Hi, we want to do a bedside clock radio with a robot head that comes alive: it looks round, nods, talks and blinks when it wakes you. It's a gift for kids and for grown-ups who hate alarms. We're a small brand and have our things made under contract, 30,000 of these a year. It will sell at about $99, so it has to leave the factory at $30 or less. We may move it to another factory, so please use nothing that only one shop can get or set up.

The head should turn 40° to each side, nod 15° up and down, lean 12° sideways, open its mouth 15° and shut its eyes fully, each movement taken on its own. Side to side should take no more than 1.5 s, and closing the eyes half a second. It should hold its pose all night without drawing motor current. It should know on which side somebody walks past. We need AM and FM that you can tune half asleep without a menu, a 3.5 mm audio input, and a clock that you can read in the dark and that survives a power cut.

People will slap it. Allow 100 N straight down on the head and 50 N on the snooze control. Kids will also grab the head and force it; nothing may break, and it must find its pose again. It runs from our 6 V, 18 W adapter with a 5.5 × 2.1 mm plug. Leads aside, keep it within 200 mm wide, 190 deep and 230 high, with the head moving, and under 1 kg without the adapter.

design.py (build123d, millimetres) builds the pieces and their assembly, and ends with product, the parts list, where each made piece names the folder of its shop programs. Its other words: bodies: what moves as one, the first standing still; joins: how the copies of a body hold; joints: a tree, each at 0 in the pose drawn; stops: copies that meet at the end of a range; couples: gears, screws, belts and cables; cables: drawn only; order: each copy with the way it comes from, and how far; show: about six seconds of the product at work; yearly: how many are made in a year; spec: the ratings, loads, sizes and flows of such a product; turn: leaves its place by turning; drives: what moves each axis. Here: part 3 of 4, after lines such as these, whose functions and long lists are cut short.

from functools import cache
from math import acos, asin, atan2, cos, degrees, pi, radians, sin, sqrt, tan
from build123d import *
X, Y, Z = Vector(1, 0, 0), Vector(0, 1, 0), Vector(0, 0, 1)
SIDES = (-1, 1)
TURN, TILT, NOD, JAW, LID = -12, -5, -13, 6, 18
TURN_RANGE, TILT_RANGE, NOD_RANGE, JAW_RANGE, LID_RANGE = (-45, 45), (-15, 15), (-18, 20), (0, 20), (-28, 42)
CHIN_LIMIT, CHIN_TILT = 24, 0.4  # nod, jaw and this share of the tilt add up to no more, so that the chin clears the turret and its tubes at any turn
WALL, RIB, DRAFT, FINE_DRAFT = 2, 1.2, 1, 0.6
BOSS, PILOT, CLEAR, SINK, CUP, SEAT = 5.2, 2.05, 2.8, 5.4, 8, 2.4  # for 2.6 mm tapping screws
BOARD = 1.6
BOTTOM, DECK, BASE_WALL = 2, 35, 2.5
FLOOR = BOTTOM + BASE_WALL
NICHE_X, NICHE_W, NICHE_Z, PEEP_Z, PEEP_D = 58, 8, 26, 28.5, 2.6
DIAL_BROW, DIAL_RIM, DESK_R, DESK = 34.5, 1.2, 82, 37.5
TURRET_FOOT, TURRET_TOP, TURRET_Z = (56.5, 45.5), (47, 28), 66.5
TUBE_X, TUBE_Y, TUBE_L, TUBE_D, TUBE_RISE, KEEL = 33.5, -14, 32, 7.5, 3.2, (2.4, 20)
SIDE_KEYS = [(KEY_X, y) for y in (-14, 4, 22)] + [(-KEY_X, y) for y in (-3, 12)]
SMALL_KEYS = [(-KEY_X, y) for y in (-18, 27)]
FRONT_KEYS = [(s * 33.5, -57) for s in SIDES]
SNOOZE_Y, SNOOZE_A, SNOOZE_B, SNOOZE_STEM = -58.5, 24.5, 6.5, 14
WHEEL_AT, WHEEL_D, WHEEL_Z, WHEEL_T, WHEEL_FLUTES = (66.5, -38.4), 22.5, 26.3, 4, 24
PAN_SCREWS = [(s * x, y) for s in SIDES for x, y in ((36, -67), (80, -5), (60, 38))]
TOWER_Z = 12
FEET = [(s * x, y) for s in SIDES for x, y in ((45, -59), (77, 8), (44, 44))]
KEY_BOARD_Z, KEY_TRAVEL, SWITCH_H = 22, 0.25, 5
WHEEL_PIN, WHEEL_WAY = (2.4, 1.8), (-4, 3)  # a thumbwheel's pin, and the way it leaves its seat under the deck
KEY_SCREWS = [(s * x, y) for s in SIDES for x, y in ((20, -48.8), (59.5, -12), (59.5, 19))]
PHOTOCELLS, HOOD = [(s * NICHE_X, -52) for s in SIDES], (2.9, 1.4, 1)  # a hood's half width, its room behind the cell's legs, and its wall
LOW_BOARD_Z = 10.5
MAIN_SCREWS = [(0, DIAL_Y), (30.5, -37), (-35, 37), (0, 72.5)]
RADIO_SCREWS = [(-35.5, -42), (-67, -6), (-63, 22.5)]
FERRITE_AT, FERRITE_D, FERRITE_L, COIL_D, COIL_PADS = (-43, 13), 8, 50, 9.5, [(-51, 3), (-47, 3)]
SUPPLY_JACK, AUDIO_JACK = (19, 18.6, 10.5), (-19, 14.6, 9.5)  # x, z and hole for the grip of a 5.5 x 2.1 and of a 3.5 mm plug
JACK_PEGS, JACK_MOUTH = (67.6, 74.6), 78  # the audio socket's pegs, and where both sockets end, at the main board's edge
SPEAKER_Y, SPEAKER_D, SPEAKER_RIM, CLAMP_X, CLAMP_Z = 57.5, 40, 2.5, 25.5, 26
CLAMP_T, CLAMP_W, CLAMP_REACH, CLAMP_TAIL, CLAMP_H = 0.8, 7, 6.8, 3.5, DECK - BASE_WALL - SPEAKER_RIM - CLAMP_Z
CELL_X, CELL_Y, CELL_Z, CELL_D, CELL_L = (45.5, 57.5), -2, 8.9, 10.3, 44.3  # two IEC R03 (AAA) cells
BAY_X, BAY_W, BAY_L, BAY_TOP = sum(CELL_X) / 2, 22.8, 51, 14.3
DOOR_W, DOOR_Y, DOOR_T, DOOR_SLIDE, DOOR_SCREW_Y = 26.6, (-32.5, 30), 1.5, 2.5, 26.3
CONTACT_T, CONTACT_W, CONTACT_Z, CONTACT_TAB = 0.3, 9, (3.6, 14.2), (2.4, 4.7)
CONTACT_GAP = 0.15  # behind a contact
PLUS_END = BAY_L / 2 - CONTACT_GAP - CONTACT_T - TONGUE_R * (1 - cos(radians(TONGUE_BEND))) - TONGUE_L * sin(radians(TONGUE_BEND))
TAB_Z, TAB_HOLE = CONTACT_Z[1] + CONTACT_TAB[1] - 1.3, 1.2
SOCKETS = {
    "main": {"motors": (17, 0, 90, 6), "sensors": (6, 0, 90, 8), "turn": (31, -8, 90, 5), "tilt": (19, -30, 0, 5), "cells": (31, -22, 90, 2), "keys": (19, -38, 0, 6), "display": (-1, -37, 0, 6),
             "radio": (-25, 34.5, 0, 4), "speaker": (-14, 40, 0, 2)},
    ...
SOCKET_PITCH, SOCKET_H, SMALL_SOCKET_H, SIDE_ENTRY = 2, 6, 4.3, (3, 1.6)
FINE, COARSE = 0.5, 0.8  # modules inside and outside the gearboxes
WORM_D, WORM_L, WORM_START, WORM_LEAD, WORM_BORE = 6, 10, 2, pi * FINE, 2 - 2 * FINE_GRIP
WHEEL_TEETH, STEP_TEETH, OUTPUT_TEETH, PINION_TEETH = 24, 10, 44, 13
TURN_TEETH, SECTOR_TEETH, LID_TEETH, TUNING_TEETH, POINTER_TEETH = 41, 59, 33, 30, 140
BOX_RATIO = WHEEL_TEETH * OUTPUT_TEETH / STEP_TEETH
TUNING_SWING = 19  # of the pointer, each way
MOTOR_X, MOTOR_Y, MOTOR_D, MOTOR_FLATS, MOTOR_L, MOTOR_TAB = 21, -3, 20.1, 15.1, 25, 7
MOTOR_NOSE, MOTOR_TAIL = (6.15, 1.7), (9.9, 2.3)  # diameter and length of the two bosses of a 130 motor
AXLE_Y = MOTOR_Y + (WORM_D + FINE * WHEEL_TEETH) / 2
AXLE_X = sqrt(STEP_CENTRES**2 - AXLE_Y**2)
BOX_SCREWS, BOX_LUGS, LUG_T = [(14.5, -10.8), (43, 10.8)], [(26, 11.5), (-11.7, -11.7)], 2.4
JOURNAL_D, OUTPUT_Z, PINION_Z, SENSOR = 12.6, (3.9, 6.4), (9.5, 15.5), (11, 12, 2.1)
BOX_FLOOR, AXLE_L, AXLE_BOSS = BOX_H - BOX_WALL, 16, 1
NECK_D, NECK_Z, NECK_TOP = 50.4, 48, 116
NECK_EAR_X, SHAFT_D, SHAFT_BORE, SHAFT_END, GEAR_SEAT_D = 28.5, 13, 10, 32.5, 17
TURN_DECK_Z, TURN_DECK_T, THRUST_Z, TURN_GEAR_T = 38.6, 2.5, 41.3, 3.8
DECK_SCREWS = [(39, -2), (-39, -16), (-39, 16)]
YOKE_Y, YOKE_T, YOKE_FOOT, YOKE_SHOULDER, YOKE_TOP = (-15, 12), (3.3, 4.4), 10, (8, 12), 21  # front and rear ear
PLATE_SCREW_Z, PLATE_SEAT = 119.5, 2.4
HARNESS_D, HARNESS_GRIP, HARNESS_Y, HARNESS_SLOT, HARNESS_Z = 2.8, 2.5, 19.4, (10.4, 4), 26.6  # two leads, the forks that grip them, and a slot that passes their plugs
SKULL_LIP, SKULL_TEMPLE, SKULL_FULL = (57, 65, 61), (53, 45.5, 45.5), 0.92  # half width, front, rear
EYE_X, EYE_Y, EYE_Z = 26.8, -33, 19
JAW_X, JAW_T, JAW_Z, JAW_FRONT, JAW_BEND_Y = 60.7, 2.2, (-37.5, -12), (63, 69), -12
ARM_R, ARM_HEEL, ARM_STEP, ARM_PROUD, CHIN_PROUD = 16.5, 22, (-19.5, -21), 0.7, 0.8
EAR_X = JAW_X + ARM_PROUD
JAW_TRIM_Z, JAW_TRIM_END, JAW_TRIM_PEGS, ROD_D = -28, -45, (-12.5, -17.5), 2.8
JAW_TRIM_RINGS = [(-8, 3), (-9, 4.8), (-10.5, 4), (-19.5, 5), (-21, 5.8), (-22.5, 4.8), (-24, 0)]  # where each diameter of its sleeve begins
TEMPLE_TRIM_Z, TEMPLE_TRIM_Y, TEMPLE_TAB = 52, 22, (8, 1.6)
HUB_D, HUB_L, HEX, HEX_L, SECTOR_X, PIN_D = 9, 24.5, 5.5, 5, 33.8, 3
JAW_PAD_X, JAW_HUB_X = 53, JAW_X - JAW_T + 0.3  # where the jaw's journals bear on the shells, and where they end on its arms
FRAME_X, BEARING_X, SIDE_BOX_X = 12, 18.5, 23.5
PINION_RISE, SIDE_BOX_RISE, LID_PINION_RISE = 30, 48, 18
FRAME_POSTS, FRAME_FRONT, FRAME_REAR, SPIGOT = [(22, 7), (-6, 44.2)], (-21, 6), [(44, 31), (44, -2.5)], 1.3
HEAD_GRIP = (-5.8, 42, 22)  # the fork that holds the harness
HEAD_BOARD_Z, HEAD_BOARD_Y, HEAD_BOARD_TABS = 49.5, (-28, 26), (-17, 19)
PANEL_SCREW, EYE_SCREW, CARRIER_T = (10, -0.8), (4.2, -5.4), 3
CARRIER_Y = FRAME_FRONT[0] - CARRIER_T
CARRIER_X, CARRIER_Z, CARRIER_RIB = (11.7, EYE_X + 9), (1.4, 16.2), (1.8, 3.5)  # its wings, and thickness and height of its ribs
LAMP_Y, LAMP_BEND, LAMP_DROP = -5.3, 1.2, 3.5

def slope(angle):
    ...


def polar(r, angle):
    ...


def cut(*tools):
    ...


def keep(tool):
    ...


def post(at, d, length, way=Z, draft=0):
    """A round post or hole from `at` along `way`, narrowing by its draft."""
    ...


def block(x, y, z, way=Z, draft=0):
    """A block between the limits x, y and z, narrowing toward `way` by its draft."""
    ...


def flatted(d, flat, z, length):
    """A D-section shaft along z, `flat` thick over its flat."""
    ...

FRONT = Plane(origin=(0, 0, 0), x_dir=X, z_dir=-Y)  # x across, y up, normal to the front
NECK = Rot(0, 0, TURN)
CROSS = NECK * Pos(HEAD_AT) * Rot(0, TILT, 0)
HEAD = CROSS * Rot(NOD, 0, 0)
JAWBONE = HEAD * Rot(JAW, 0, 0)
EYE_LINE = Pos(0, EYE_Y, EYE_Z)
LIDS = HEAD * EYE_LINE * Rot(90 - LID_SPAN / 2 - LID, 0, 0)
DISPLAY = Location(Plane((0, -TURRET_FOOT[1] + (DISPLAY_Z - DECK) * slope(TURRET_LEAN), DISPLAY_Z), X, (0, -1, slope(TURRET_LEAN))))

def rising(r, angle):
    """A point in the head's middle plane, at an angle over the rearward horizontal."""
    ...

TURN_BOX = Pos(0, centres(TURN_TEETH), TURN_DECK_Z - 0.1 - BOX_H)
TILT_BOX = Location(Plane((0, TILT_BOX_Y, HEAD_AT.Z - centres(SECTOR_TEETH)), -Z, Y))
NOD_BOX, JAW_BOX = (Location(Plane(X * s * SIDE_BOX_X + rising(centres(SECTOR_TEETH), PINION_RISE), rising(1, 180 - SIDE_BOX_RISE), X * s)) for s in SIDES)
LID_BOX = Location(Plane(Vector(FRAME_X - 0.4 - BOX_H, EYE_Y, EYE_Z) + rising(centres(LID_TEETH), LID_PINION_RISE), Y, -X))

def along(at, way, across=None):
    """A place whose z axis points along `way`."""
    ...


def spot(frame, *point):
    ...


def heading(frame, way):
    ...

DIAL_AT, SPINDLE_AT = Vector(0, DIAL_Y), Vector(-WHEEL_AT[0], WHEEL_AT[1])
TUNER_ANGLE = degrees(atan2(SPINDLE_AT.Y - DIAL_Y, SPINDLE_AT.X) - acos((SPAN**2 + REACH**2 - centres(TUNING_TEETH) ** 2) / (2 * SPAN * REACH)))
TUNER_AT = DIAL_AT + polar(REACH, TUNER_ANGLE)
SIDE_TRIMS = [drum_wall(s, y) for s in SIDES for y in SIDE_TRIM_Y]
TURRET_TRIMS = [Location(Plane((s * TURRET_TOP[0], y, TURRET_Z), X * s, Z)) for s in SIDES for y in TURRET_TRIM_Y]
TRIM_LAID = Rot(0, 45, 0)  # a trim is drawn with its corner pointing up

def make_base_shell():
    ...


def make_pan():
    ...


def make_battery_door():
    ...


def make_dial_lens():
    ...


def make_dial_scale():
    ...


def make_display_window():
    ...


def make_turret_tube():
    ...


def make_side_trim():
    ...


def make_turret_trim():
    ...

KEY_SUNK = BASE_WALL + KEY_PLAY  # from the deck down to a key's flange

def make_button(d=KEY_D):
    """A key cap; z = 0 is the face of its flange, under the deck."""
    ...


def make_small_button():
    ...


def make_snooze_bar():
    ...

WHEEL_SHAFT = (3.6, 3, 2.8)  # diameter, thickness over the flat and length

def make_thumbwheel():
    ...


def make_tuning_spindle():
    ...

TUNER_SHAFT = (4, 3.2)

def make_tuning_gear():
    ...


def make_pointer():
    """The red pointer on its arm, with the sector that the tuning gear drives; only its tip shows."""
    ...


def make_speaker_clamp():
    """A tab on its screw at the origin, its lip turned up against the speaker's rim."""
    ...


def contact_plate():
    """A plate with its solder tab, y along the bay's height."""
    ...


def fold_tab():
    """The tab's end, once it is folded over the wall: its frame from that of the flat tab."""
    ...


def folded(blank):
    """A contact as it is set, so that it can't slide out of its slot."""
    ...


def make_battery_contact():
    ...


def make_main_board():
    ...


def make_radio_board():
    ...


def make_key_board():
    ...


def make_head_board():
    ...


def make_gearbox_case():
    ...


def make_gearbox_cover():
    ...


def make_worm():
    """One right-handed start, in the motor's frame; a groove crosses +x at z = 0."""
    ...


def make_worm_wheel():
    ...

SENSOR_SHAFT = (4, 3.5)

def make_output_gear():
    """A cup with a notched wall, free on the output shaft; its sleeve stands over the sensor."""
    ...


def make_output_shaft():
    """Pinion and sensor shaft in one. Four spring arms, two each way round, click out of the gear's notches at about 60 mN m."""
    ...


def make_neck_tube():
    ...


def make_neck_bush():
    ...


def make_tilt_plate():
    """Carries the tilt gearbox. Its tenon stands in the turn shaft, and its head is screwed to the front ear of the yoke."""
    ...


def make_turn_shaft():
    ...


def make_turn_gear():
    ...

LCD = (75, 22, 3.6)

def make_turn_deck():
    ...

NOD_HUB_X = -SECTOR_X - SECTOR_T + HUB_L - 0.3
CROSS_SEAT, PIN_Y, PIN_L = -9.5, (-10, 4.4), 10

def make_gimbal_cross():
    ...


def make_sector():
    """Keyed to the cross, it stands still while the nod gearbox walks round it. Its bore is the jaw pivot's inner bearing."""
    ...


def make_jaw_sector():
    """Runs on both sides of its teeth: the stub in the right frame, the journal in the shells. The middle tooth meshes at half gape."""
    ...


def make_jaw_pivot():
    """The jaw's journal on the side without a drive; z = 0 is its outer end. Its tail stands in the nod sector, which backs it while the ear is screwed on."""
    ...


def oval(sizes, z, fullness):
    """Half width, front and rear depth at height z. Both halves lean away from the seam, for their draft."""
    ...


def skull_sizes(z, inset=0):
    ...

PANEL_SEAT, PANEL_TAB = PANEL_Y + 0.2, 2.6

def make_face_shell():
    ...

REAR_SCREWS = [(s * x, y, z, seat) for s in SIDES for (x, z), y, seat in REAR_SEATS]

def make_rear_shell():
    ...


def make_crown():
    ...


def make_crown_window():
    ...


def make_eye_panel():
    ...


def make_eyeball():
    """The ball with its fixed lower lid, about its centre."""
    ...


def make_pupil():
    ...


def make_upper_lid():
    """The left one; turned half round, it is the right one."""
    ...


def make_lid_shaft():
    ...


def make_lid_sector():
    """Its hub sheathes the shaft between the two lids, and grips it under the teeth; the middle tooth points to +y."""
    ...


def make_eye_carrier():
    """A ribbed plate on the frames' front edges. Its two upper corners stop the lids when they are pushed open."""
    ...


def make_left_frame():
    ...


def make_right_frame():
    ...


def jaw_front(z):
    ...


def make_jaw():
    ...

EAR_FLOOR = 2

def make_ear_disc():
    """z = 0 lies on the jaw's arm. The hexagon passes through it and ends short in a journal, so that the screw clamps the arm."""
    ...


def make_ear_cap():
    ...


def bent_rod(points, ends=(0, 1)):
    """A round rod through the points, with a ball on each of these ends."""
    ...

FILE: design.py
def make_jaw_trim():
    """A rod in a ringed sleeve. The right one, about its own middle height; turned over, it is the left one."""
    lift, bow = ROD_D / 2 + 0.05, jaw_front(JAW_TRIM_Z) + JAW_BEND_Y
    on_jaw = lambda y: Vector((JAW_X + lift) * sqrt(1 - (min(y - JAW_BEND_Y, 0) / (bow + lift)) ** 2), y)
    start, end = on_jaw(JAW_TRIM_RINGS[0][0]) + X * ARM_PROUD, on_jaw(JAW_TRIM_RINGS[-1][0] + 1)
    on_sleeve = lambda y: start + (end - start) * (y - start.Y) / (end.Y - start.Y)
    with BuildPart() as trim:
        add(bent_rod([on_jaw(end.Y + (JAW_TRIM_END - end.Y) * k / 4) for k in range(5)], ends=[1]))
        add([post(on_sleeve(y), d, (on_sleeve(to) - on_sleeve(y)).length, end - start) for (y, d), (to, _) in zip(JAW_TRIM_RINGS, JAW_TRIM_RINGS[1:])])
        # its back is flat where it lies on the arm and on the band
        for proud, y in ((ARM_PROUD, (ARM_STEP[1], 0)), (0, (-30, 0))):
            wall = Face(Wire([Edge.make_ellipse(JAW_X + proud + 0.04, bow + proud + 1, Plane((0, JAW_BEND_Y, -4)))]))
            cut((Solid.extrude(wall, Z * 8) + block((0, JAW_X + proud + 0.04), (JAW_BEND_Y, 0), (-4, 4))) & block((0, 70), y, (-4, 4)))
        add([post(on_sleeve(y), 2, on_sleeve(y).X - JAW_X + 1.7, -X) for y in JAW_TRIM_PEGS])
    return trim.part


def make_temple_trim():
    """Half of a rod, from the seam outward, so that the shells part with their trims on."""
    lift = ROD_D / 2 + 0.08
    edge = oval(skull_sizes(TEMPLE_TRIM_Z, -lift), 0, SKULL_FULL).edges().sort_by(Axis.Y)[:2].sort_by(Axis.X)[-1]
    on_wall = lambda y: Vector(edge.intersect(Plane.XZ.offset(abs(y) + 0.01)).vertices()[0].X, y)
    with BuildPart() as trim:
        add(bent_rod([on_wall(TEMPLE_TRIM_Y * k / 3) for k in range(-1, 4)], ends=[1]))
        x = on_wall(0).X
        add(block((x - lift - WALL + 0.3, x - 0.3), (-TEMPLE_TAB[0] / 2, TEMPLE_TAB[0] / 2), (-TEMPLE_TAB[1] / 2, TEMPLE_TAB[1] / 2)))
        keep(block((0, 90), (0.05, 90), (-ROD_D, ROD_D)))
    return trim.part


# ---------------------------------------------------------------- bought parts


def make_screw(d, length, head, height):
    with BuildPart() as screw:
        with BuildSketch(FRONT):
            Polygon((0, -length), (0.1 * d, -length), (d / 2, 0.8 * d - length), (d / 2, 0), (head / 2, 0), (head / 2, 0.58 * height), (head / 3, height), (0, height), align=None)
        revolve(axis=Axis.Z)
        with BuildSketch(Plane.XY.offset(height)):
            Rectangle(d, d / 4)
            Rectangle(d / 4, d)
        extrude(amount=-height / 2, mode=Mode.SUBTRACT)
    return screw.part


def make_pin(d, length):
    with BuildPart() as pin:
        Cylinder(d / 2, length, align=(Align.CENTER, Align.CENTER, Align.MIN))
        chamfer(pin.edges().filter_by(GeomType.CIRCLE), d / 10)
    return pin.part


def make_motor():
    with BuildPart() as motor:
        with BuildSketch():
            Circle(MOTOR_D / 2)
            Rectangle(MOTOR_D + 1, MOTOR_FLATS, mode=Mode.INTERSECT)
        extrude(amount=-MOTOR_L)
        add([post((0, 0, 0), *MOTOR_NOSE), post((0, 0, -MOTOR_L), *MOTOR_TAIL, -Z)])
        add([block((s * MOTOR_TAB - 0.8, s * MOTOR_TAB + 0.8), (-0.15, 0.15), (-MOTOR_L - 3.2, -MOTOR_L)) for s in SIDES])
        cut(post((0, 0, 2), 2.04, MOTOR_L, -Z))
    return motor.part


def make_motor_shaft():
    with BuildPart() as shaft:
        add(post((0, 0, 9.5), 2, MOTOR_L + 7.5, -Z))
    return shaft.part


def make_sensor():
    with BuildPart() as sensor:
        Box(*SENSOR, align=(Align.CENTER, Align.CENTER, Align.MIN))
        add([block((x - 0.4, x + 0.4), (-SENSOR[1] / 2 - 2, -SENSOR[1] / 2), (1.7, 2)) for x in (-2.5, 0, 2.5)])
        Hole(3.5)
    return sensor.part


def make_sensor_rotor():
    with BuildPart() as rotor:
        add(post((0, 0, 0.05), 6.92, SENSOR[2] - 0.05))
        cut(flatted(SENSOR_SHAFT[0] + 0.04, SENSOR_SHAFT[1] + 0.04, 0, SENSOR[2]))
    return rotor.part


def make_switch():
    with BuildPart() as switch:
        Box(6, 6, 3.5, align=(Align.CENTER, Align.CENTER, Align.MIN))
        add([block((s * 2.25 - 0.35, s * 2.25 + 0.35), (-4.4, 4.4), (0, 0.3)) for s in SIDES])
        cut(post((0, 0, 1), 3.58, 3))
    return switch.part


def make_plunger(height):
    with BuildPart() as plunger:
        add(post((0, 0, 1 + KEY_TRAVEL), 3.5, height - 1 - KEY_TRAVEL))
    return plunger.part


def make_volume_control():
    with BuildPart() as control:
        add([post((0, 0, 0), 12, WHEEL_Z - KEY_BOARD_Z - BOARD - 0.3), block((-3.5, 3.5), (0, 8), (0, 0.4))])
        cut(post((0, 0, 0.6), 6.06, 3))
    return control.part


def make_volume_rotor():
    with BuildPart() as rotor:
        rise = WHEEL_Z - KEY_BOARD_Z - BOARD
        add([post((0, 0, 0.6), 6, rise - 0.6), flatted(*WHEEL_SHAFT[:2], rise, WHEEL_SHAFT[2])])
        chamfer(rotor.edges().group_by(Axis.Z)[-1], 0.3)
    return rotor.part


def make_tuner():
    with BuildPart() as tuner:
        Box(16, 16, 8, align=(Align.CENTER, Align.CENTER, Align.MIN))
        cut(post((0, 0, 0), TUNER_SHAFT[0] + 0.06, 6))
        for at in [(s * 4, t * 4, 8) for s in SIDES for t in SIDES]:  # a trimmer across each gang
            add(post(at, 3.5, 0.7) - Pos(at) * block((-2, 2), (-0.3, 0.3), (0.2, 0.7)))
    return tuner.part


def make_tuner_shaft():
    with BuildPart() as shaft:
        drop = LOW_BOARD_Z + BOARD - FLOOR - 0.6
        add([post((0, 0, -2.6), TUNER_SHAFT[0], 8.6), flatted(*TUNER_SHAFT, -drop, drop - 2.6)])
    return shaft.part


def make_ferrite():
    """A rod with its coil, in two saddles that stand on the board."""
    with BuildPart() as aerial:
        add([post((-FERRITE_L / 2, 0, 5), FERRITE_D, FERRITE_L, X), post((-9, 0, 5), COIL_D, 18, X)])
        add([block((s * 17 - 1.5, s * 17 + 1.5), (-3.5, 3.5), (0, 4)) for s in SIDES])
    return aerial.part


def make_photocell():
    height = PEEP_Z - KEY_BOARD_Z - BOARD
    with BuildPart() as cell:
        add(post((0, -1, height), 5, 2, Y))
        add([block((s * 1.7 - 0.25, s * 1.7 + 0.25), (-0.25, 0.25), (0, height)) for s in SIDES])
    return cell.part


def make_speaker():
    """Its rim lies on z = 0, the magnet below."""
    r = SPEAKER_D / 2
    with BuildPart() as speaker:
        with BuildSketch(FRONT):
            Polygon((0, -3.5), (5, -4.5), (r - 2, -0.8), (r - 2, 0), (r, 0), (r, -SPEAKER_RIM), (r - 2.5, -SPEAKER_RIM), (11, -7), (10.5, -7), (10.5, -12), (0, -12), align=None)
        revolve(axis=Axis.Z)
        add(block((-5, 5), (-16, -10), (-7.6, -6.6)))
    return speaker.part


def make_supply_socket():
    """Its mouth lies on y = 0, its foot on z = 0."""
    rise = SUPPLY_JACK[1] - LOW_BOARD_Z - BOARD
    with BuildPart() as jack:
        add(block((-4.5, 4.5), (-14, 0), (0, 11)))
        cut(post((0, 1, rise), 6.3, 11, -Y) - post((0, 1, rise), 2, 11, -Y))
    return jack.part


def make_audio_socket():
    """Its mouth lies on y = 0, its foot on z = 0; two pegs stand in the board."""
    with BuildPart() as jack:
        add(block((-3, 3), (-14, 0), (0, 5)))
        add([post((0, y - JACK_MOUTH, 0), 1.2, 1.2, -Z) for y in JACK_PEGS])
        cut(post((0, 1, AUDIO_JACK[1] - LOW_BOARD_Z - BOARD), 3.6, 16, -Y))
    return jack.part


def make_lcd():
    with BuildPart() as lcd:
        Box(*LCD, align=(Align.CENTER, Align.CENTER, Align.MAX))
    return lcd.part


def make_lamp():
    """Its sleeved legs are bent aside, clear of the lid shaft."""
    with BuildPart() as lamp:
        add([post((0, 0, 0), 3.8, 1), post((0, 0, 1), 3, 2.66), Solid.make_sphere(1.5, Plane.XY.offset(3.66), 0, 90)])
        for s in SIDES:
            add([block((s * 1.25 - 0.25, s * 1.25 + 0.25), (-0.25, 0.25), (-LAMP_BEND, 0)), post((s * 1.25, 0.6, -LAMP_BEND), 1.2, LAMP_DROP + 0.6, -Y)])
    return lamp.part


def make_cell():
    with BuildPart() as cell:
        add(post((0, 0, 0), CELL_D, CELL_L - 1.2))
        chamfer(cell.edges().filter_by(GeomType.CIRCLE), 0.4)
        add(post((0, 0, CELL_L - 1.2), 3.7, 1.2))
    return cell.part


def make_spring_contact():
    fitted = BAY_L / 2 - CONTACT_GAP - CONTACT_T - (CELL_L - PLUS_END)
    with BuildPart() as contact:
        extrude(contact_plate(), amount=CONTACT_T)
        add(Solid.make_cone(3.5, 2, fitted, Plane((0, CELL_Z, CONTACT_T))))
        cut(Solid.make_cone(3, 1.5, fitted, Plane((0, CELL_Z, CONTACT_T))))
    return folded(contact.part)


def make_foot():
    with BuildPart() as foot:
        Cone(4.2, 5, 3, align=(Align.CENTER, Align.CENTER, Align.MAX))
    return foot.part


# ---------------------------------------------------------------- places


def meshed(angle, teeth, toward, other):
    """Where a tooth of the other wheel stands, if one of this wheel stands at `angle` and the other lies `toward`."""
    return toward + 180 + (180 - (angle - toward) * teeth) / other


def bearing(v):
    return degrees(atan2(v.Y, v.X))


MOTOR = along((MOTOR_X, MOTOR_Y, 0), -X, Y)


def train(box, driven, teeth, off_middle):
    """Output shaft, worm wheel and worm of a gearbox, turned so that every pair is in mesh."""
    seen = box.inverse() * driven
    output = meshed(bearing(heading(seen, X)), teeth, bearing(-seen.position), PINION_TEETH)
    output += 360 / PINION_TEETH * round((90 * PINION_TEETH - off_middle * teeth - output * PINION_TEETH) / 360)
    wheel = meshed(output, OUTPUT_TEETH, degrees(atan2(AXLE_Y, AXLE_X)), STEP_TEETH)
    groove = MOTOR_X - AXLE_X - FINE * WHEEL_TEETH / 2 * radians(wheel + 90)
    return box * Rot(0, 0, output), box * Pos(AXLE_X, AXLE_Y) * Rot(0, 0, wheel), box * MOTOR * Rot(0, 0, -360 * groove / WORM_LEAD)


NOD_SECTOR = CROSS * along((NOD_HUB_X - HUB_L, 0, 0), X, rising(1, PINION_RISE))
JAW_SECTOR = JAWBONE * along((SECTOR_X - 0.3, 0, 0), X, rising(1, PINION_RISE - sum(JAW_RANGE) / 2))
TUNING_GEAR = Pos(TUNER_AT) * Rot(0, 0, meshed(TUNER_ANGLE, POINTER_TEETH, TUNER_ANGLE, TUNING_TEETH))
SPINDLE = Pos(SPINDLE_AT) * Rot(0, 0, meshed(bearing(heading(TUNING_GEAR, X)), TUNING_TEETH, bearing(SPINDLE_AT - TUNER_AT), PINION_TEETH))

# Each drive: the body that carries its gearbox, the gearbox's place, the driven wheel's copy, place and teeth
DRIVES = {
    "turn": ("base", TURN_BOX, "Turn gear-1", NECK * Rot(0, 0, 90), TURN_TEETH),
    "tilt": ("neck", NECK * TILT_BOX, "Gimbal cross-1", CROSS * along((0, 0, 0), Y, -Z), SECTOR_TEETH),
    "nod": ("head", HEAD * NOD_BOX, "Sector-1", NOD_SECTOR, SECTOR_TEETH),
    "jaw": ("head", HEAD * JAW_BOX, "Jaw sector-1", JAW_SECTOR, SECTOR_TEETH),
    "lids": ("head", HEAD * LID_BOX, "Lid sector-1", LIDS * along((0, 0, 0), X, Y), LID_TEETH),
}
BOXES = [drive[1] for drive in DRIVES.values()]
OFF_MIDDLE = [drawn - sum(limits) / 2 for drawn, limits in zip((TURN, TILT, NOD, JAW, LID), (TURN_RANGE, TILT_RANGE, NOD_RANGE, JAW_RANGE, LID_RANGE))]
OUTPUTS, WHEELS, ROTORS = zip(*(train(box, driven, teeth, off) for (_, box, _, driven, teeth), off in zip(DRIVES.values(), OFF_MIDDLE)))
EYES = [HEAD * EYE_LINE * Pos(s * EYE_X, 0, 0) for s in SIDES]
EARS = [JAWBONE * along((s * EAR_X, 0, 0), X * s, Z) for s in SIDES]
TEMPLE_TRIMS = [HEAD * along((0, 0, TEMPLE_TRIM_Z), Z * s * end, X * s) for end in SIDES for s in SIDES]
KEY_TOP, LOW_TOP = KEY_BOARD_Z + BOARD, LOW_BOARD_Z + BOARD
SNOOZE_KEYS = [(s * SNOOZE_STEM, SNOOZE_Y) for s in SIDES]
CLAMPS = [Pos(s * CLAMP_X, SPEAKER_Y, CLAMP_Z) * Rot(0, 0, 90 + s * 90) for s in SIDES]
PLUS_POLES, MINUS_POLES = ([along((x, CELL_Y + s * (BAY_L / 2 - CONTACT_GAP), 0), Y * -s, X * s) for x, s in zip(CELL_X, ends)] for ends in (SIDES, SIDES[::-1]))

# Screws by their job; each place has z pointing out of the hole
SCREWS = {
    "Screw 2.6x8": {
        **{name: [box * (Pos(*p, -LUG_T) * Rot(180, 0, 0) if name == "turn" else Pos(*p)) for p in BOX_LUGS] for name, box in zip(DRIVES, BOXES)},
        "plate": [NECK * along((0, YOKE_Y[0] - PLATE_SEAT, PLATE_SCREW_Z), -Y)],
        "shaft": [NECK * along((s * NECK_EAR_X, 0, NECK_Z - WALL), -Z) for s in SIDES],
        "deck": [along((*p, TURN_DECK_Z), -Z) for p in DECK_SCREWS],
        "clamps": [at * along((0, 0, -CLAMP_T), -Z) for at in CLAMPS],
        "keys": [along((*p, KEY_BOARD_Z), -Z) for p in KEY_SCREWS],
        "main": [Pos(*p, LOW_TOP) for p in MAIN_SCREWS],
        "radio": [Pos(*p, LOW_TOP) for p in RADIO_SCREWS],
        "pan": [along((*p, TOWER_Z - SEAT), -Z) for p in PAN_SCREWS],
        "frames": [HEAD * along((SEAT - FRAME_X - WALL, *p), -X) for p in FRAME_POSTS],
        "carrier": [HEAD * along((s * (FRAME_X + WALL / 2), CARRIER_Y, FRAME_FRONT[1]), -Y) for s in SIDES],
        "rear": [HEAD * along((x, y + seat, z), Y) for x, y, z, seat in REAR_SCREWS if seat == SEAT],
    },
    "Screw 2.6x16": {
        "cross": [CROSS * along((CROSS_SEAT, 0, 0), X)],
        "rear low": [HEAD * along((x, y + seat, z), Y) for x, y, z, seat in REAR_SCREWS if seat > SEAT],
        "ears": [at * Pos(0, 0, EAR_FLOOR) for at in EARS],
    },
    "Screw 2x8": {
        **{name + " cover": [box * Pos(*p, WALL) for p in BOX_SCREWS] for name, box in zip(DRIVES, BOXES)},
        "eyes": [eye * along((s * EYE_SCREW[0], FRAME_FRONT[0] - EYE_Y, EYE_SCREW[1]), Y) for eye in EYES for s in SIDES],
        "panel": [HEAD * along((s * PANEL_SCREW[0], PANEL_SEAT + PANEL_TAB, PANEL_SCREW[1]), Y) for s in SIDES],
        "door": [along((BAY_X, DOOR_SCREW_Y, BOTTOM), -Z)],
    },
}


def screw_places(kind):
    return [at for places in SCREWS[kind].values() for at in places]


if __name__ == "__main__":
    case, cover, worm, worm_wheel, output_gear, output_shaft = make_gearbox_case(), make_gearbox_cover(), make_worm(), make_worm_wheel(), make_output_gear(), make_output_shaft()
    motor, motor_shaft, sensor, sensor_rotor, axle = make_motor(), make_motor_shaft(), make_sensor(), make_sensor_rotor(), make_pin(2, AXLE_L)
    short_screw, long_screw, small_screw = make_screw(2.6, 8, 4.9, 2.16), make_screw(2.6, 16, 4.9, 2.16), make_screw(2, 8, 3.8, 1.66)
    button, small_button, switch, plunger, tall_plunger = make_button(), make_small_button(), make_switch(), make_plunger(SWITCH_H), make_plunger(SWITCH_H + DESK - DECK)
    tube, side_trim, turret_trim, thumbwheel = make_turret_tube(), make_side_trim(), make_turret_trim(), make_thumbwheel()
    clamp, contact, spring_contact, cell, foot, tilt_pin = make_speaker_clamp(), make_battery_contact(), make_spring_contact(), make_cell(), make_foot(), make_pin(PIN_D, PIN_L)
    eyeball, pupil, lamp, lid, photocell = make_eyeball(), make_pupil(), make_lamp(), make_upper_lid(), make_photocell()
    ear, ear_cap, jaw_trim, temple_trim = make_ear_disc(), make_ear_cap(), make_jaw_trim(), make_temple_trim()
    assembly = Compound(children=[
        Location() * make_base_shell(),  # Base shell-1
        Location() * make_pan(),  # Pan-1
        Location() * make_battery_door(),  # Battery door-1
        Location() * make_dial_lens(),  # Dial lens-1
        Location() * make_dial_scale(),  # Dial scale-1
        DISPLAY * make_display_window(),  # Display window-1
        DISPLAY * Pos(0, 0, -BASE_WALL) * make_lcd(),  # Display-1
        *[Pos(s * TUBE_X, TUBE_Y, TURRET_Z + TUBE_RISE) * tube for s in SIDES],  # Turret tube
        *[at * TRIM_LAID * side_trim for at in SIDE_TRIMS],  # Side trim
        *[at * TRIM_LAID * turret_trim for at in TURRET_TRIMS],  # Turret trim
        *[Pos(*p, z - KEY_SUNK) * button for keys, z in ((SIDE_KEYS, DECK), (FRONT_KEYS, DESK)) for p in keys],  # Button
        *[Pos(*p, DECK - KEY_SUNK) * small_button for p in SMALL_KEYS],  # Small button
        Pos(0, SNOOZE_Y, DESK - KEY_SUNK) * make_snooze_bar(),  # Snooze bar-1
        *[Pos(*p, KEY_TOP) * switch for p in SIDE_KEYS + SMALL_KEYS],  # Switch
        *[Pos(*p, KEY_TOP) * plunger for p in SIDE_KEYS + SMALL_KEYS],  # Switch plunger
        *[Pos(*p, KEY_TOP) * Rot(0, 0, 90) * switch for p in FRONT_KEYS + SNOOZE_KEYS],  # Tall switch
        *[Pos(*p, KEY_TOP) * tall_plunger for p in FRONT_KEYS + SNOOZE_KEYS],  # Tall switch plunger
        SPINDLE * Pos(0, 0, WHEEL_Z) * thumbwheel,  # Thumbwheel-1
        Pos(*WHEEL_AT, WHEEL_Z) * thumbwheel,  # Thumbwheel-2
        Pos(*WHEEL_AT, KEY_TOP) * make_volume_control(),  # Volume control-1
        Pos(*WHEEL_AT, KEY_TOP) * make_volume_rotor(),  # Volume control rotor-1
        *[Pos(*p, KEY_TOP) * photocell for p in PHOTOCELLS],  # Photocell
        SPINDLE * make_tuning_spindle(),  # Tuning spindle-1
        TUNING_GEAR * make_tuning_gear(),  # Tuning gear-1
        Pos(TUNER_AT + Z * LOW_TOP) * make_tuner(),  # Tuning capacitor-1
        TUNING_GEAR * Pos(0, 0, LOW_TOP) * make_tuner_shaft(),  # Tuning capacitor rotor-1
        Pos(DIAL_AT) * make_pointer(),  # Pointer-1
        Pos(*FERRITE_AT, LOW_TOP) * make_ferrite(),  # Ferrite aerial-1
        Pos(0, 0, LOW_BOARD_Z) * make_main_board(),  # Main board-1
        Pos(SUPPLY_JACK[0], JACK_MOUTH, LOW_TOP) * make_supply_socket(),  # Supply socket-1
        Pos(AUDIO_JACK[0], JACK_MOUTH, LOW_TOP) * make_audio_socket(),  # Audio socket-1
        Pos(0, 0, LOW_BOARD_Z) * make_radio_board(),  # Radio board-1
        Pos(0, 0, KEY_BOARD_Z) * make_key_board(),  # Key board-1
        Pos(0, SPEAKER_Y, DECK - BASE_WALL) * make_speaker(),  # Speaker-1
        *[at * clamp for at in CLAMPS],  # Speaker clamp
        *[at * contact for at in PLUS_POLES],  # Battery contact
        *[at * spring_contact for at in MINUS_POLES],  # Spring contact
        *[along((x, CELL_Y + s * (PLUS_END - CELL_L), CELL_Z), Y * s) * cell for x, s in zip(CELL_X, SIDES)],  # Cell
        *[Pos(*p, BOTTOM + 1) * foot for p in FEET],  # Foot
        Location() * make_turn_deck(),  # Turn deck-1
        Location() * make_neck_bush(),  # Neck bush-1
        *[box * case for box in BOXES],  # Gearbox case
        *[box * cover for box in BOXES],  # Gearbox cover
        *[box * MOTOR * motor for box in BOXES],  # Motor
        *[at * motor_shaft for at in ROTORS],  # Motor rotor
        *[at * worm for at in ROTORS],  # Worm
        *[box * Pos(AXLE_X, AXLE_Y, -AXLE_L / 2) * axle for box in BOXES],  # Axle
        *[at * worm_wheel for at in WHEELS],  # Worm wheel
        *[at * output_gear for at in OUTPUTS],  # Output gear
        *[at * output_shaft for at in OUTPUTS],  # Output shaft
        *[box * Pos(0, 0, -BOX_FLOOR) * sensor for box in BOXES],  # Position sensor
        *[at * Pos(0, 0, -BOX_FLOOR) * sensor_rotor for at in OUTPUTS],  # Position sensor rotor
        NECK * make_neck_tube(),  # Neck tube-1
        NECK * make_turn_shaft(),  # Turn shaft-1
        NECK * make_turn_gear(),  # Turn gear-1
        NECK * make_tilt_plate(),  # Tilt plate-1
        CROSS * make_gimbal_cross(),  # Gimbal cross-1
        *[CROSS * along((0, y, 0), Y * s) * tilt_pin for s, y in zip(SIDES, PIN_Y)],  # Tilt pin
        NOD_SECTOR * make_sector(),  # Sector-1
        JAW_SECTOR * make_jaw_sector(),  # Jaw sector-1
        HEAD * make_left_frame(),  # Left frame-1
        HEAD * make_right_frame(),  # Right frame-1
        HEAD * Pos(0, 0, HEAD_BOARD_Z) * make_head_board(),  # Head board-1
        HEAD * make_eye_carrier(),  # Eye carrier-1
        *[at * eyeball for at in EYES],  # Eyeball
        *[at * pupil for at in EYES],  # Pupil
        *[at * along((0, LAMP_Y, 0), -Y, X) * lamp for at in EYES],  # Eye lamp
        *[LIDS * Pos(s * EYE_X, 0, 0) * Rot(0, 0, 90 + s * 90) * lid for s in SIDES],  # Upper lid
        LIDS * make_lid_shaft(),  # Lid shaft-1
        LIDS * make_lid_sector(),  # Lid sector-1
        HEAD * make_face_shell(),  # Face shell-1
        HEAD * make_eye_panel(),  # Eye panel-1
        HEAD * make_rear_shell(),  # Rear shell-1
        HEAD * make_crown(),  # Crown-1
        HEAD * make_crown_window(),  # Crown window-1
        *[at * temple_trim for at in TEMPLE_TRIMS],  # Temple trim
        JAWBONE * make_jaw(),  # Jaw-1
        JAWBONE * along((-JAW_HUB_X, 0, 0), -X, Z) * make_jaw_pivot(),  # Jaw pivot-1
        *[at * ear for at in EARS],  # Ear disc
        *[at * ear_cap for at in EARS],  # Ear cap
        *[JAWBONE * Pos(0, 0, JAW_TRIM_Z) * Rot(0, 90 - s * 90, 0) * jaw_trim for s in SIDES],  # Jaw trim
        *[at * short_screw for at in screw_places("Screw 2.6x8")],  # Screw 2.6x8
        *[at * long_screw for at in screw_places("Screw 2.6x16")],  # Screw 2.6x16
        *[at * small_screw for at in screw_places("Screw 2x8")],  # Screw 2x8
    ])


# ---------------------------------------------------------------- product


def xyz(v):
    return [round(c, 4) for c in v]


def copies(name, *numbers):
    return [f"{name}-{n}" for n in numbers]


def pair(*names):
    return [copy for name in names for copy in copies(name, 1, 2)]


def screws(*jobs):
    names = []
    for kind, groups in SCREWS.items():
        owners = [job for job, places in groups.items() for _ in places]
        names += [f"{kind}-{n}" for n, job in enumerate(owners, 1) if job in jobs]
    return names


def fixed_in(*names):
    """The parts of these drives that stand still in their gearboxes."""
    numbers = [list(DRIVES).index(name) + 1 for name in names]
    parts = [copy for piece in ("Gearbox case", "Gearbox cover", "Motor", "Axle", "Position sensor") for copy in copies(piece, *numbers)]
    return parts + screws(*names, *(name + " cover" for name in names))


def made(name, material, finish):
    return {name: {"folder": name.lower().replace(" ", "_"), "material": material, "finish": finish}}


def bought(what, finish, material, grams):
    return {"bought": what, "finish": finish, "material": material, "grams": grams}


def hinge(name, on, frame, way, limits=None, drawn=0, **more):
    limits = {"range": sorted(limit - drawn for limit in limits)} if limits else {}
    return {"name": name, "type": "hinge", "on": on, "moves": more.pop("moves", name), "at": xyz(frame.position), "axis": xyz(heading(frame, way)), **limits, **more}


def gape(nod, tilt):
    """How far the controller lets the jaw open."""
    return min(JAW_RANGE[1], CHIN_LIMIT - nod - CHIN_TILT * abs(tilt))


def put(names, way=None, travel=20, frame=Location()):
    step = {"put": [names] if isinstance(names, str) else names}
    return step if way is None else {**step, "from": xyz(heading(frame, way)), "travel": travel}


def drive_in(job):
    """The steps that turn in the screws of one job, each along its own axis."""
    places = next(groups[job] for groups in SCREWS.values() if job in groups)
    return [put(name, Z, 18, at) for name, at in zip(screws(job), places)]


def trims(first):
    """The steps that glue the two temple trims of one shell."""
    return [put(f"Temple trim-{n}", X, 10, TEMPLE_TRIMS[n - 1]) for n in (first, first + 1)]


def gearbox_group(n, name):
    box = DRIVES[name][1]
    motor = {"group": name + " motor", "steps": [put([f"Motor-{n}", f"Motor rotor-{n}"]), put(f"Worm-{n}", -X, 12, box)]}
    loading = [[f"Position sensor-{n}", f"Position sensor rotor-{n}"], f"Axle-{n}", f"Worm wheel-{n}", f"@{name} motor", f"Output gear-{n}", f"Output shaft-{n}", f"Gearbox cover-{n}"]
    return [motor, {"group": name + " gearbox", "steps": [put(f"Gearbox case-{n}"), *(put(part, Z, 25, box) for part in loading), *drive_in(name + " cover")]}]


WHITE, BLACK, GREY, NATURAL = "#deddd8 plastic", "#242a29 plastic", "#8d9290 plastic", "#eeeadb plastic"
ACETAL = "acetal (POM)"
MADE = [
    ("ABS", BLACK, ["Base shell", "Pan", "Battery door", "Turret tube", "Turn deck"]),
    ("ABS", "#3a4145 plastic", ["Dial scale"]),
    ("ABS", WHITE, ["Neck tube", "Face shell", "Rear shell", "Crown", "Eyeball", "Upper lid", "Jaw", "Ear disc"]),
    ("ABS", "#b4b6b1 plastic", ["Eye panel"]),
    ("ABS", GREY, ["Button", "Small button", "Thumbwheel", "Ear cap"]),
    ("ABS", "#c8261f plastic", ["Snooze bar"]),
    ("ABS", "chrome", ["Side trim", "Turret trim", "Temple trim", "Jaw trim"]),
    ("ABS", NATURAL, ["Gearbox case", "Gearbox cover", "Tilt plate", "Left frame", "Right frame"]),
    ("acrylic", "clear", ["Dial lens", "Display window"]),
    ("acrylic", "#2fe052 plastic", ["Pupil"]),
    ("PC", "#c6cbd6 plastic", ["Crown window"]),
    ("PC", NATURAL, ["Eye carrier"]),
    (ACETAL, "white plastic", ["Worm", "Output gear", "Output shaft", "Turn shaft", "Jaw pivot", "Tuning spindle"]),
    (ACETAL, BLACK, ["Neck bush"]),
    (ACETAL, "#d8281e plastic", ["Pointer"]),
    ("PA6", NATURAL, ["Worm wheel", "Turn gear", "Gimbal cross", "Sector", "Jaw sector", "Lid sector", "Tuning gear"]),
    ("brass C360", "brass", ["Lid shaft"]),
    ("galvanised steel DX51D", "zinc steel", ["Speaker clamp"]),
    ("phosphor bronze", "nickel", ["Battery contact"]),
    ("FR4", "#1c6b3a plastic", ["Main board", "Radio board", "Key board", "Head board"]),
]
DC_MOTOR, POTENTIOMETER = "DC motor, 130 size, 6 V 1.5 W, 9000 rpm, with knurled shaft and varistor", "rotary position sensor SV01, 10k potentiometer, 333 degrees"
SWITCH, TALL_SWITCH = "tact switch 6x6x5, 12 V 50 mA", "tact switch 6x6x7.5, 12 V 50 mA"
VOLUME, CAPACITOR = "thumbwheel potentiometer 12 mm, 10k", "AM/FM tuning capacitor 16 x 16, two gangs of 140 pF and two of 20 pF, with four trimmers"
PIECES = {
    **{name: entry for material, finish, names in MADE for piece in names for name, entry in made(piece, material, finish).items()},
    "Motor": bought(DC_MOTOR, "zinc steel", "steel", 16.5),
    "Motor rotor": bought(DC_MOTOR, "steel", "steel", 0.8),
    "Position sensor": bought(POTENTIOMETER, "black plastic", "PBT", 0.3),
    "Position sensor rotor": bought(POTENTIOMETER, "white plastic", "PBT", 0.1),
    "Switch": bought(SWITCH, "steel", "PBT", 0.2),
    "Switch plunger": bought(SWITCH, "black plastic", "PBT", 0.05),
    "Tall switch": bought(TALL_SWITCH, "steel", "PBT", 0.2),
    "Tall switch plunger": bought(TALL_SWITCH, "black plastic", "PBT", 0.08),
    "Volume control": bought(VOLUME, "steel", "steel", 1),
    "Volume control rotor": bought(VOLUME, "black plastic", "PBT", 0.2),
    "Tuning capacitor": bought(CAPACITOR, "#e4e2d2 plastic", "PS", 4),
    "Tuning capacitor rotor": bought(CAPACITOR, "brass", "brass", 1.5),
    "Ferrite aerial": bought("AM ferrite rod aerial 8 x 50 with coil and saddles", "dark grey plastic", "ferrite", 14),
    "Supply socket": bought("DC socket for a 5.5 x 2.1 mm plug, 9 x 14 x 11, 24 V 5 A", "black plastic", "PBT", 1.6),
    "Audio socket": bought("stereo socket 3.5 mm, 6 x 14 x 5, with two pegs 7 mm apart", "black plastic", "PBT", 0.6),
    "Photocell": bought("photocell GL5528, 5 mm", "#d9a066 plastic", "ceramic", 0.2),
    "Speaker": bought("loudspeaker 40 mm, 16 ohm 1 W, with foam gasket", "blackened steel", "steel", 22),
    "Display": bought("LCD clock module 75 x 22 with driver and blue backlight, 3.3 V", "#3548c8 plastic", "glass", 12),
    "Eye lamp": bought("LED 3 mm green, 2 V 20 mA, ready wired, with sleeved legs", "#2fe052 plastic", "PC", 0.15),
    "Spring contact": bought("battery contact for an AAA cell, plate with conical spring, nickel plated", "nickel", "steel", 0.45),
    "Cell": {"bought": "CELL AAA"},
    "Foot": {"bought": "FOOT 10x3"},
    "Axle": {"bought": "ISO2338 2x16"},
    "Tilt pin": bought("grooved pin ISO 8745 3x10, grooved over half its length", "steel", "steel", 0.55),
    **{kind: {"bought": kind.replace("Screw", "TAPPING")} for kind in SCREWS},
}
for contact_name in ("Battery contact", "Spring contact"):  # their tabs are folded after fitting
    PIECES[contact_name]["set"] = True

# Each key: its cap, the plungers under it, and the first plunger's switch
KEY_NAMES = ["off key", "radio key", "alarm key", "minute key", "hour key", "time key", "mode key"]
KEYS = {name: (cap, [f"Switch plunger-{n}"], f"Switch-{n}", p) for n, (name, cap, p) in enumerate(zip(KEY_NAMES, copies("Button", *range(1, 6)) + pair("Small button"), SIDE_KEYS + SMALL_KEYS), 1)}
KEYS["fortune key"] = ("Button-6", ["Tall switch plunger-1"], "Tall switch-1", FRONT_KEYS[0])
KEYS["light key"] = ("Button-7", ["Tall switch plunger-2"], "Tall switch-2", FRONT_KEYS[1])
KEYS["snooze key"] = ("Snooze bar-1", copies("Tall switch plunger", 3, 4), "Tall switch-3", (0, SNOOZE_Y))

# A key's cap only lies on its plunger, and an output gear is tied to its shaft by the clutch; each pair is one body here
BODIES = {
    "base": ["Base shell-1"],
    "neck": ["Neck tube-1", "Turn shaft-1", "Turn gear-1", "Tilt plate-1", *fixed_in("tilt"), *screws("plate", "shaft")],
    "cross": ["Gimbal cross-1", "Tilt pin-1", "Tilt pin-2", "Sector-1", *screws("cross")],
    "head": ["Left frame-1", "Right frame-1", "Head board-1", "Eye carrier-1", "Face shell-1", "Eye panel-1", "Rear shell-1", "Crown-1", "Crown window-1",
             *pair("Eyeball", "Pupil", "Eye lamp"), *copies("Temple trim", 1, 2, 3, 4), *fixed_in("nod", "jaw", "lids"), *screws("frames", "carrier", "rear", "rear low", "eyes", "panel")],
    "jaw": ["Jaw-1", "Jaw pivot-1", "Jaw sector-1", *pair("Ear disc", "Ear cap", "Jaw trim"), *screws("ears")],
    "lids": ["Lid shaft-1", "Lid sector-1", *pair("Upper lid")],
    "tuning": ["Thumbwheel-1", "Tuning spindle-1"],
    "tuner": ["Tuning gear-1", "Tuning capacitor rotor-1"],
    "pointer": ["Pointer-1"],
    "volume": ["Thumbwheel-2", "Volume control rotor-1"],
    **{name: [cap, *plungers] for name, (cap, plungers, _, _) in KEYS.items()},
}
TUNING_TURN = TUNING_SWING * POINTER_TEETH / PINION_TEETH
# Each motor axis meets a stop 2 to 7 degrees beyond its range. The controller keeps nod and tilt within a cone of 20 degrees, and the jaw within gape();
# the ranges are given for one axis at a time
JOINTS = [
    hinge("turn", "base", Pos(0, 0, TURRET_Z), Z, TURN_RANGE, TURN, moves="neck"),
    hinge("tilt", "neck", CROSS, Y, TILT_RANGE, TILT, moves="cross"),
    hinge("nod", "cross", HEAD, X, NOD_RANGE, NOD, moves="head"),
    hinge("jaw", "head", HEAD, X, JAW_RANGE, JAW),
    hinge("lids", "head", LIDS, X, [-limit for limit in LID_RANGE], -LID),
    hinge("tuning", "base", Pos(SPINDLE_AT + Z * KEY_BOARD_Z), Z, (-TUNING_TURN, TUNING_TURN)),
    hinge("tuner", "base", Pos(TUNER_AT + Z * LOW_TOP), Z),
    hinge("pointer", "base", Pos(DIAL_AT + Z * FLOOR), Z),
    hinge("volume", "base", Pos(*WHEEL_AT, KEY_TOP), Z, (-135, 135)),
    *({"name": name, "type": "slide", "on": "base", "moves": name, "at": [*p, DECK], "axis": [0, 0, -1], "range": [0, KEY_TRAVEL], "holds_by": [plungers[0], switch_name]}
      for name, (_, plungers, switch_name, p) in KEYS.items()),
]
COUPLES = [
    {"follows": "tuner", "drive": "tuning", "ratio": -PINION_TEETH / TUNING_TEETH, "between": ["Tuning gear-1", "Tuning spindle-1"]},
    {"follows": "pointer", "drive": "tuner", "ratio": -TUNING_TEETH / POINTER_TEETH, "between": ["Pointer-1", "Tuning gear-1"]},
]
# No press fit relies on its interference alone: thumbwheels, tuning gear, sensors, ear discs, lids and their sector are keyed and shut in; motor shafts are knurled and tilt pins grooved.
JOINS = [
    *([name, "Base shell-1", "glue"] for name in ["Dial lens-1", "Dial scale-1", "Display window-1", "Display-1", *pair("Turret tube"), *copies("Side trim", 1, 2, 3, 4), *copies("Turret trim", 1, 2, 3, 4)]),
    *([name, "Pan-1", "glue"] for name in copies("Foot", *range(1, len(FEET) + 1))),
    *([name, "Key board-1", "solder"] for name in ["Volume control-1", *pair("Photocell"), *copies("Switch", *range(1, 8)), *copies("Tall switch", 1, 2, 3, 4)]),
    ["Tuning capacitor-1", "Radio board-1", "solder"], ["Ferrite aerial-1", "Radio board-1", "glue"],
    ["Supply socket-1", "Main board-1", "solder"], ["Audio socket-1", "Main board-1", "solder"],
    ["Thumbwheel-1", "Tuning spindle-1", "press"], ["Thumbwheel-2", "Volume control rotor-1", "press"], ["Tuning gear-1", "Tuning capacitor rotor-1", "press"],
    ["Neck bush-1", "Base shell-1", "snap"], ["Tilt pin-1", "Gimbal cross-1", "press"], ["Tilt pin-2", "Gimbal cross-1", "press"],
    ["Crown window-1", "Crown-1", "glue"], ["Lid sector-1", "Lid shaft-1", "press"],
    *(join for n in (1, 2) for join in (
        [f"Pupil-{n}", f"Eyeball-{n}", "glue"], [f"Eye lamp-{n}", f"Pupil-{n}", "glue"], [f"Upper lid-{n}", "Lid shaft-1", "press"],
        [f"Temple trim-{n}", "Face shell-1", "glue"], [f"Temple trim-{n + 2}", "Rear shell-1", "glue"],
        [f"Ear disc-{n}", "Jaw-1", "press"], [f"Ear cap-{n}", f"Ear disc-{n}", "glue"], [f"Jaw trim-{n}", "Jaw-1", "glue"])),
]

# A 130 motor gives 0.9 mN m running; worm and spur stages pass a third of it. The clutch slips before the motor stalls, and sets the peak
MOTOR_RATED, EFFICIENCY, CLUTCH_SLIP = 0.0009, 0.33, 0.06
SPEEDS = {"turn": 80, "tilt": 60, "nod": 60, "jaw": 100, "lids": 180}
MOTORS = []
for n, (name, (carrier, box, driven, _, teeth)) in enumerate(DRIVES.items(), 1):
    joint = next(j for j in JOINTS if j["name"] == name)
    sense = round(Vector(joint["axis"]).dot(heading(box, Z))) * (1 if carrier == joint["moves"] else -1)
    gain = BOX_RATIO * teeth / PINION_TEETH * EFFICIENCY
    BODIES |= {name + " output": [f"Output shaft-{n}", f"Output gear-{n}", f"Position sensor rotor-{n}"], name + " wheel": [f"Worm wheel-{n}"], name + " rotor": [f"Worm-{n}", f"Motor rotor-{n}"]}
    JOINTS += [hinge(f"{name} {part}", carrier, places[n - 1], Z) for part, places in (("output", OUTPUTS), ("wheel", WHEELS), ("rotor", ROTORS))]
    COUPLES += [
        {"follows": name + " output", "drive": name, "ratio": sense * teeth / PINION_TEETH, "between": [f"Output shaft-{n}", driven]},
        {"follows": name + " wheel", "drive": name + " output", "ratio": -OUTPUT_TEETH / STEP_TEETH, "between": [f"Worm wheel-{n}", f"Output gear-{n}"]},
        {"follows": name + " rotor", "drive": name + " wheel", "ratio": WHEEL_TEETH, "between": [f"Worm-{n}", f"Worm wheel-{n}"]},
    ]
    JOINS += [[f"Worm-{n}", f"Motor rotor-{n}", "press"], [f"Position sensor-{n}", f"Gearbox case-{n}", "press"]]
    MOTORS.append({"joint": name, "by": [f"Motor-{n}", f"Motor rotor-{n}"], "rated": round(MOTOR_RATED * gain, 3), "peak": round(CLUTCH_SLIP * teeth / PINION_TEETH, 2), "speed": SPEEDS[name]})

ORDER = [
    *(group for n, name in enumerate(DRIVES, 1) for group in gearbox_group(n, name)),
    {"group": "neck", "steps": [
        put("Tilt plate-1"), put("@tilt gearbox", Y, 25, NECK), *drive_in("tilt"), put("Neck tube-1", Z, 75), put("Turn shaft-1", -Z), *drive_in("shaft"), *drive_in("plate"), put("Turn gear-1", -Z)]},
    {"group": "key board", "steps": [
        put("Key board-1"), *(put([f"{kind}-{n}", f"{kind} plunger-{n}"], Z) for kind, count in (("Switch", 7), ("Tall switch", 4)) for n in range(1, count + 1)),
        put(["Volume control-1", "Volume control rotor-1"], Z), put(pair("Photocell"), Z)]},
    {"group": "radio", "steps": [put("Radio board-1"), put(["Tuning capacitor-1", "Tuning capacitor rotor-1"], Z), put("Ferrite aerial-1", Z), put("Tuning gear-1", -Z)]},
    {"group": "main board", "steps": [put("Main board-1"), put("Supply socket-1", Z), put("Audio socket-1", Z)]},
    {"group": "pan", "steps": [
        put("Pan-1"), put(copies("Foot", *range(1, len(FEET) + 1)), -Z), put(pair("Battery contact", "Spring contact"), -Z), put("Pointer-1", Z), put("@radio", Z), *drive_in("radio"),
        put("@main board", Z), *drive_in("main")]},
    {"group": "right frame", "steps": [put("Right frame-1"), put("@lids gearbox", -X, 25, HEAD), *drive_in("lids"), put("Head board-1", -X, 30, HEAD)]},
    *({"group": f"eye {n}", "steps": [put(f"Eyeball-{n}"), put(f"Pupil-{n}", Y, 25, HEAD), put(f"Eye lamp-{n}", Y, 25, HEAD), put(f"Upper lid-{n}", Z, 20, LIDS)]} for n in (1, 2)),
    {"group": "eyes", "steps": [
        put("Lid shaft-1"), put("Lid sector-1", X, 56, HEAD), put("@eye 1", -X, 35, HEAD), put("@eye 2", X, 35, HEAD), put("Eye carrier-1", Y, 20, HEAD), *drive_in("eyes")]},
    {"group": "face", "steps": [put("Face shell-1"), put("Eye panel-1", Y, 45, HEAD), *drive_in("panel"), *trims(1)]},
    {"group": "rear", "steps": [put("Rear shell-1"), *trims(3)]},
    {"group": "crown", "steps": [put("Crown-1"), put("Crown window-1", -Z, 35, HEAD)]},
    {"group": "jaw", "steps": [put("Jaw-1"), *(put(name, X * s, 10, JAWBONE) for name, s in zip(pair("Jaw trim"), SIDES))]},
    put("Base shell-1"), put("Display window-1", Z, 10, DISPLAY), put("Dial lens-1", -Y), put("Dial scale-1", -Z, 35), put(pair("Turret tube"), Z),
    *(put(f"{name}-{n}", Z, 15, at * TRIM_LAID) for name, places in (("Side trim", SIDE_TRIMS), ("Turret trim", TURRET_TRIMS)) for n, at in enumerate(places, 1)),
    put("Neck bush-1", -Z, 68), put("Display-1", -Z, 62), put("Speaker-1", -Z, 35), put(pair("Speaker clamp"), -Z, 32), *drive_in("clamps"),
    put("@neck", -Z, 136), put("Turn deck-1", -Z, 52), *drive_in("deck"), put("@turn gearbox", -Z, 46), *drive_in("turn"),
    put([cap for cap, _, _, _ in KEYS.values()], -Z, 42),
    *({"put": [name], "path": [[s * WHEEL_WAY[0], WHEEL_WAY[1], 0], [0, 0, -30]]} for name, s in zip(pair("Thumbwheel"), SIDES)),
    put("@key board", -Z, 32), *drive_in("keys"), put("Tuning spindle-1", -Z, 30), put("@pan", -Z, 25), *drive_in("pan"),
    put(pair("Cell"), -Z), {"put": ["Battery door-1"], "path": [[0, DOOR_SLIDE, 0], [0, 0, -10]]}, *drive_in("door"),
    put("Gimbal cross-1", Z, 32, CROSS), put("Tilt pin-1", -Y, 20, CROSS), put("Tilt pin-2", Y, 20, CROSS),
    put("@right frame", X, 45, HEAD), put("Left frame-1", -X, 25, HEAD), *drive_in("frames"),
    put("@nod gearbox", -X, 25, HEAD), *drive_in("nod"), put("@jaw gearbox", X, 25, HEAD), *drive_in("jaw"),
    put("Sector-1", -X, 30, HEAD), *drive_in("cross"), put("Jaw sector-1", X, 25, HEAD), put("Jaw pivot-1", -X, 15, HEAD),
    put("@eyes", -Y, 30, HEAD), *drive_in("carrier"), put("@crown", Z, 30, HEAD), put("@face", -Y, 65, HEAD),
    put("@rear", Y, 65, HEAD), *drive_in("rear"), *drive_in("rear low"),
    put("@jaw", -Y, 95, JAWBONE), *(put(name, Z, 15, at) for name, at in zip(pair("Ear disc"), EARS)), *drive_in("ears"),
    *(put(name, Z, 10, at) for name, at in zip(pair("Ear cap"), EARS)),
]


def socket(board, name, height, pin=0):
    """The corner at `height` over an upright socket, and where the wire enters it, `pin` pitches from its middle."""
    x, y, angle, _ = SOCKETS[board][name]
    at = Vector(x, y) + polar(pin * SOCKET_PITCH, angle)
    top = {"head": HEAD_BOARD_Z + BOARD, "keys": KEY_TOP}.get(board, LOW_TOP) + (SMALL_SOCKET_H if name in ("motors", "sensors") else SOCKET_H)
    return [at + Z * height, at + Z * (top - 1)]


def cable(d, colour, *legs, bend=3.4):
    """A cable in straight runs through legs of (body, frame, corners), bent at `bend` diameters where the runs have room."""
    bodies, corners = zip(*((body, spot(frame, *p)) for body, frame, points in legs for p in points))
    runs = [b - a for a, b in zip(corners, corners[1:])]
    turns = [0, *(slope(a.get_angle(b) / 2) for a, b in zip(runs, runs[1:])), 0]
    room = [(run.length - 0.2) / max(a + b, 0.01) for run, a, b in zip(runs, turns, turns[1:])]
    stops = [(bodies[0], corners[0], runs[0])]
    for n in range(1, len(runs)):
        reach = turns[n] * min(bend * d, room[n - 1], room[n])
        stops += [(bodies[n], corners[n] + run.normalized() * s * reach, run) for s, run in zip(SIDES, runs[n - 1:])]
    stops.append((bodies[-1], corners[-1], runs[-1]))
    return {"d": d, "finish": colour + " rubber", "through": [[body, xyz(p), xyz(run.normalized())] for body, p, run in stops]}


def in_base(*points):
    return "base", Location(), points


def in_head(*points):
    return "head", HEAD, points


def beside(route, k):
    """The corners of the k-th wire of a bundle."""
    return [Vector(p) + Vector(0.75, 0.75, 0.75) * k for p in route]


def harness_lead(name, s):
    """From the main board in a service loop to the deck's fork, up the turn shaft and the neck, and in a loop for the nod to the frame's fork and the head board."""
    z, in_bore, (x, y, grip_z) = HARNESS_Z - s * HARNESS_D / 2, 1.2 + s * HARNESS_D / 2, HEAD_GRIP
    x, (socket_x, socket_y, _, _), entry = x + s * HARNESS_D / 2, SOCKETS["head"][name], HEAD_BOARD_Z + BOARD + SIDE_ENTRY[1]
    service = [*socket("main", name, z)[::-1], (50, 0, z), (50, -38, z), (0, -38, z), (0, in_bore, z), (0, in_bore, 45.2 - s * 0.7)]
    neck = [(s * 6, 15, 59 - s), (s * 9, 16, 78), (s * HARNESS_D / 2, HARNESS_Y, NECK_TOP - 17), (s * HARNESS_D / 2, HARNESS_Y, NECK_TOP + 11)]
    head = [(x + 2, y + 9, -6), (x + 1, y + 8, 9), (x, y, grip_z - 5.5), (x, y, grip_z + 9), (socket_x, y - 4, entry), (socket_x, socket_y + SIDE_ENTRY[0] - 1, entry)]
    return cable(HARNESS_D, "black", in_base(*service), ("neck", NECK, neck), in_head(*head), bend=3.2)


def drive_leads(name, board, gather, route, height):
    """Two motor wires and the sensor's three-core lead. They meet beyond the gearbox, then run side by side to one socket."""
    body, box = DRIVES[name][:2]
    end, side = MOTOR_X + MOTOR_L + 2.4, MOTOR_Y - MOTOR_D / 2 - 2.8
    starts = [[(end, MOTOR_Y + s * MOTOR_TAB, 0), (end + 3.6, MOTOR_Y + s * MOTOR_TAB, 0)] for s in (1, -1)]
    starts.append([(0, -7.2, -5.7), (0, -10.6, -1.6), (0, side - 0.6, -1.6), (8, side, -1), (end + 3.6, side, 0)])
    to = in_head if board == "head" else in_base
    return [cable(1, colour, (body, box, start + more), to(*beside(route, k), *socket(board, name, height + k, pin)))
            for k, colour, pin, start, more in zip((-1, 0, 1), ("red", "black", "grey"), (-2, -1, 1), starts, gather)]


def eye_leads(s, name):
    """From the lamp's sleeves, under the lid shaft, out between carrier and lid, and up past the frame. The green anode lead goes to pin 1."""
    y, z = EYE_Y + LAMP_Y + LAMP_BEND, EYE_Z - LAMP_DROP
    return [cable(0.8, colour, in_head(*((s * EYE_X + k * 1.25, *p) for p in ((y, z + 0.5), (y, z - 2.6), (EYE_Y + 1, z - 2.6), (CARRIER_Y - 2.5, CARRIER_Z[1] + 1), (CARRIER_Y + 8, CARRIER_Z[1] + 1))),
                                       (s * 20 + k, -21, 36), (s * 20 + k, -20, 50), (s * 17 + k, -13 + k, 61), *socket("head", name, 61, k / 2)))
            for k, colour in zip(SIDES, ("green", "black"))]


def tab(contact):
    """The hole in a contact's folded tab, and a corner over it."""
    return [spot(contact * fold_tab(), 0, TAB_Z, z) for z in (CONTACT_T / 2, 3.6)]
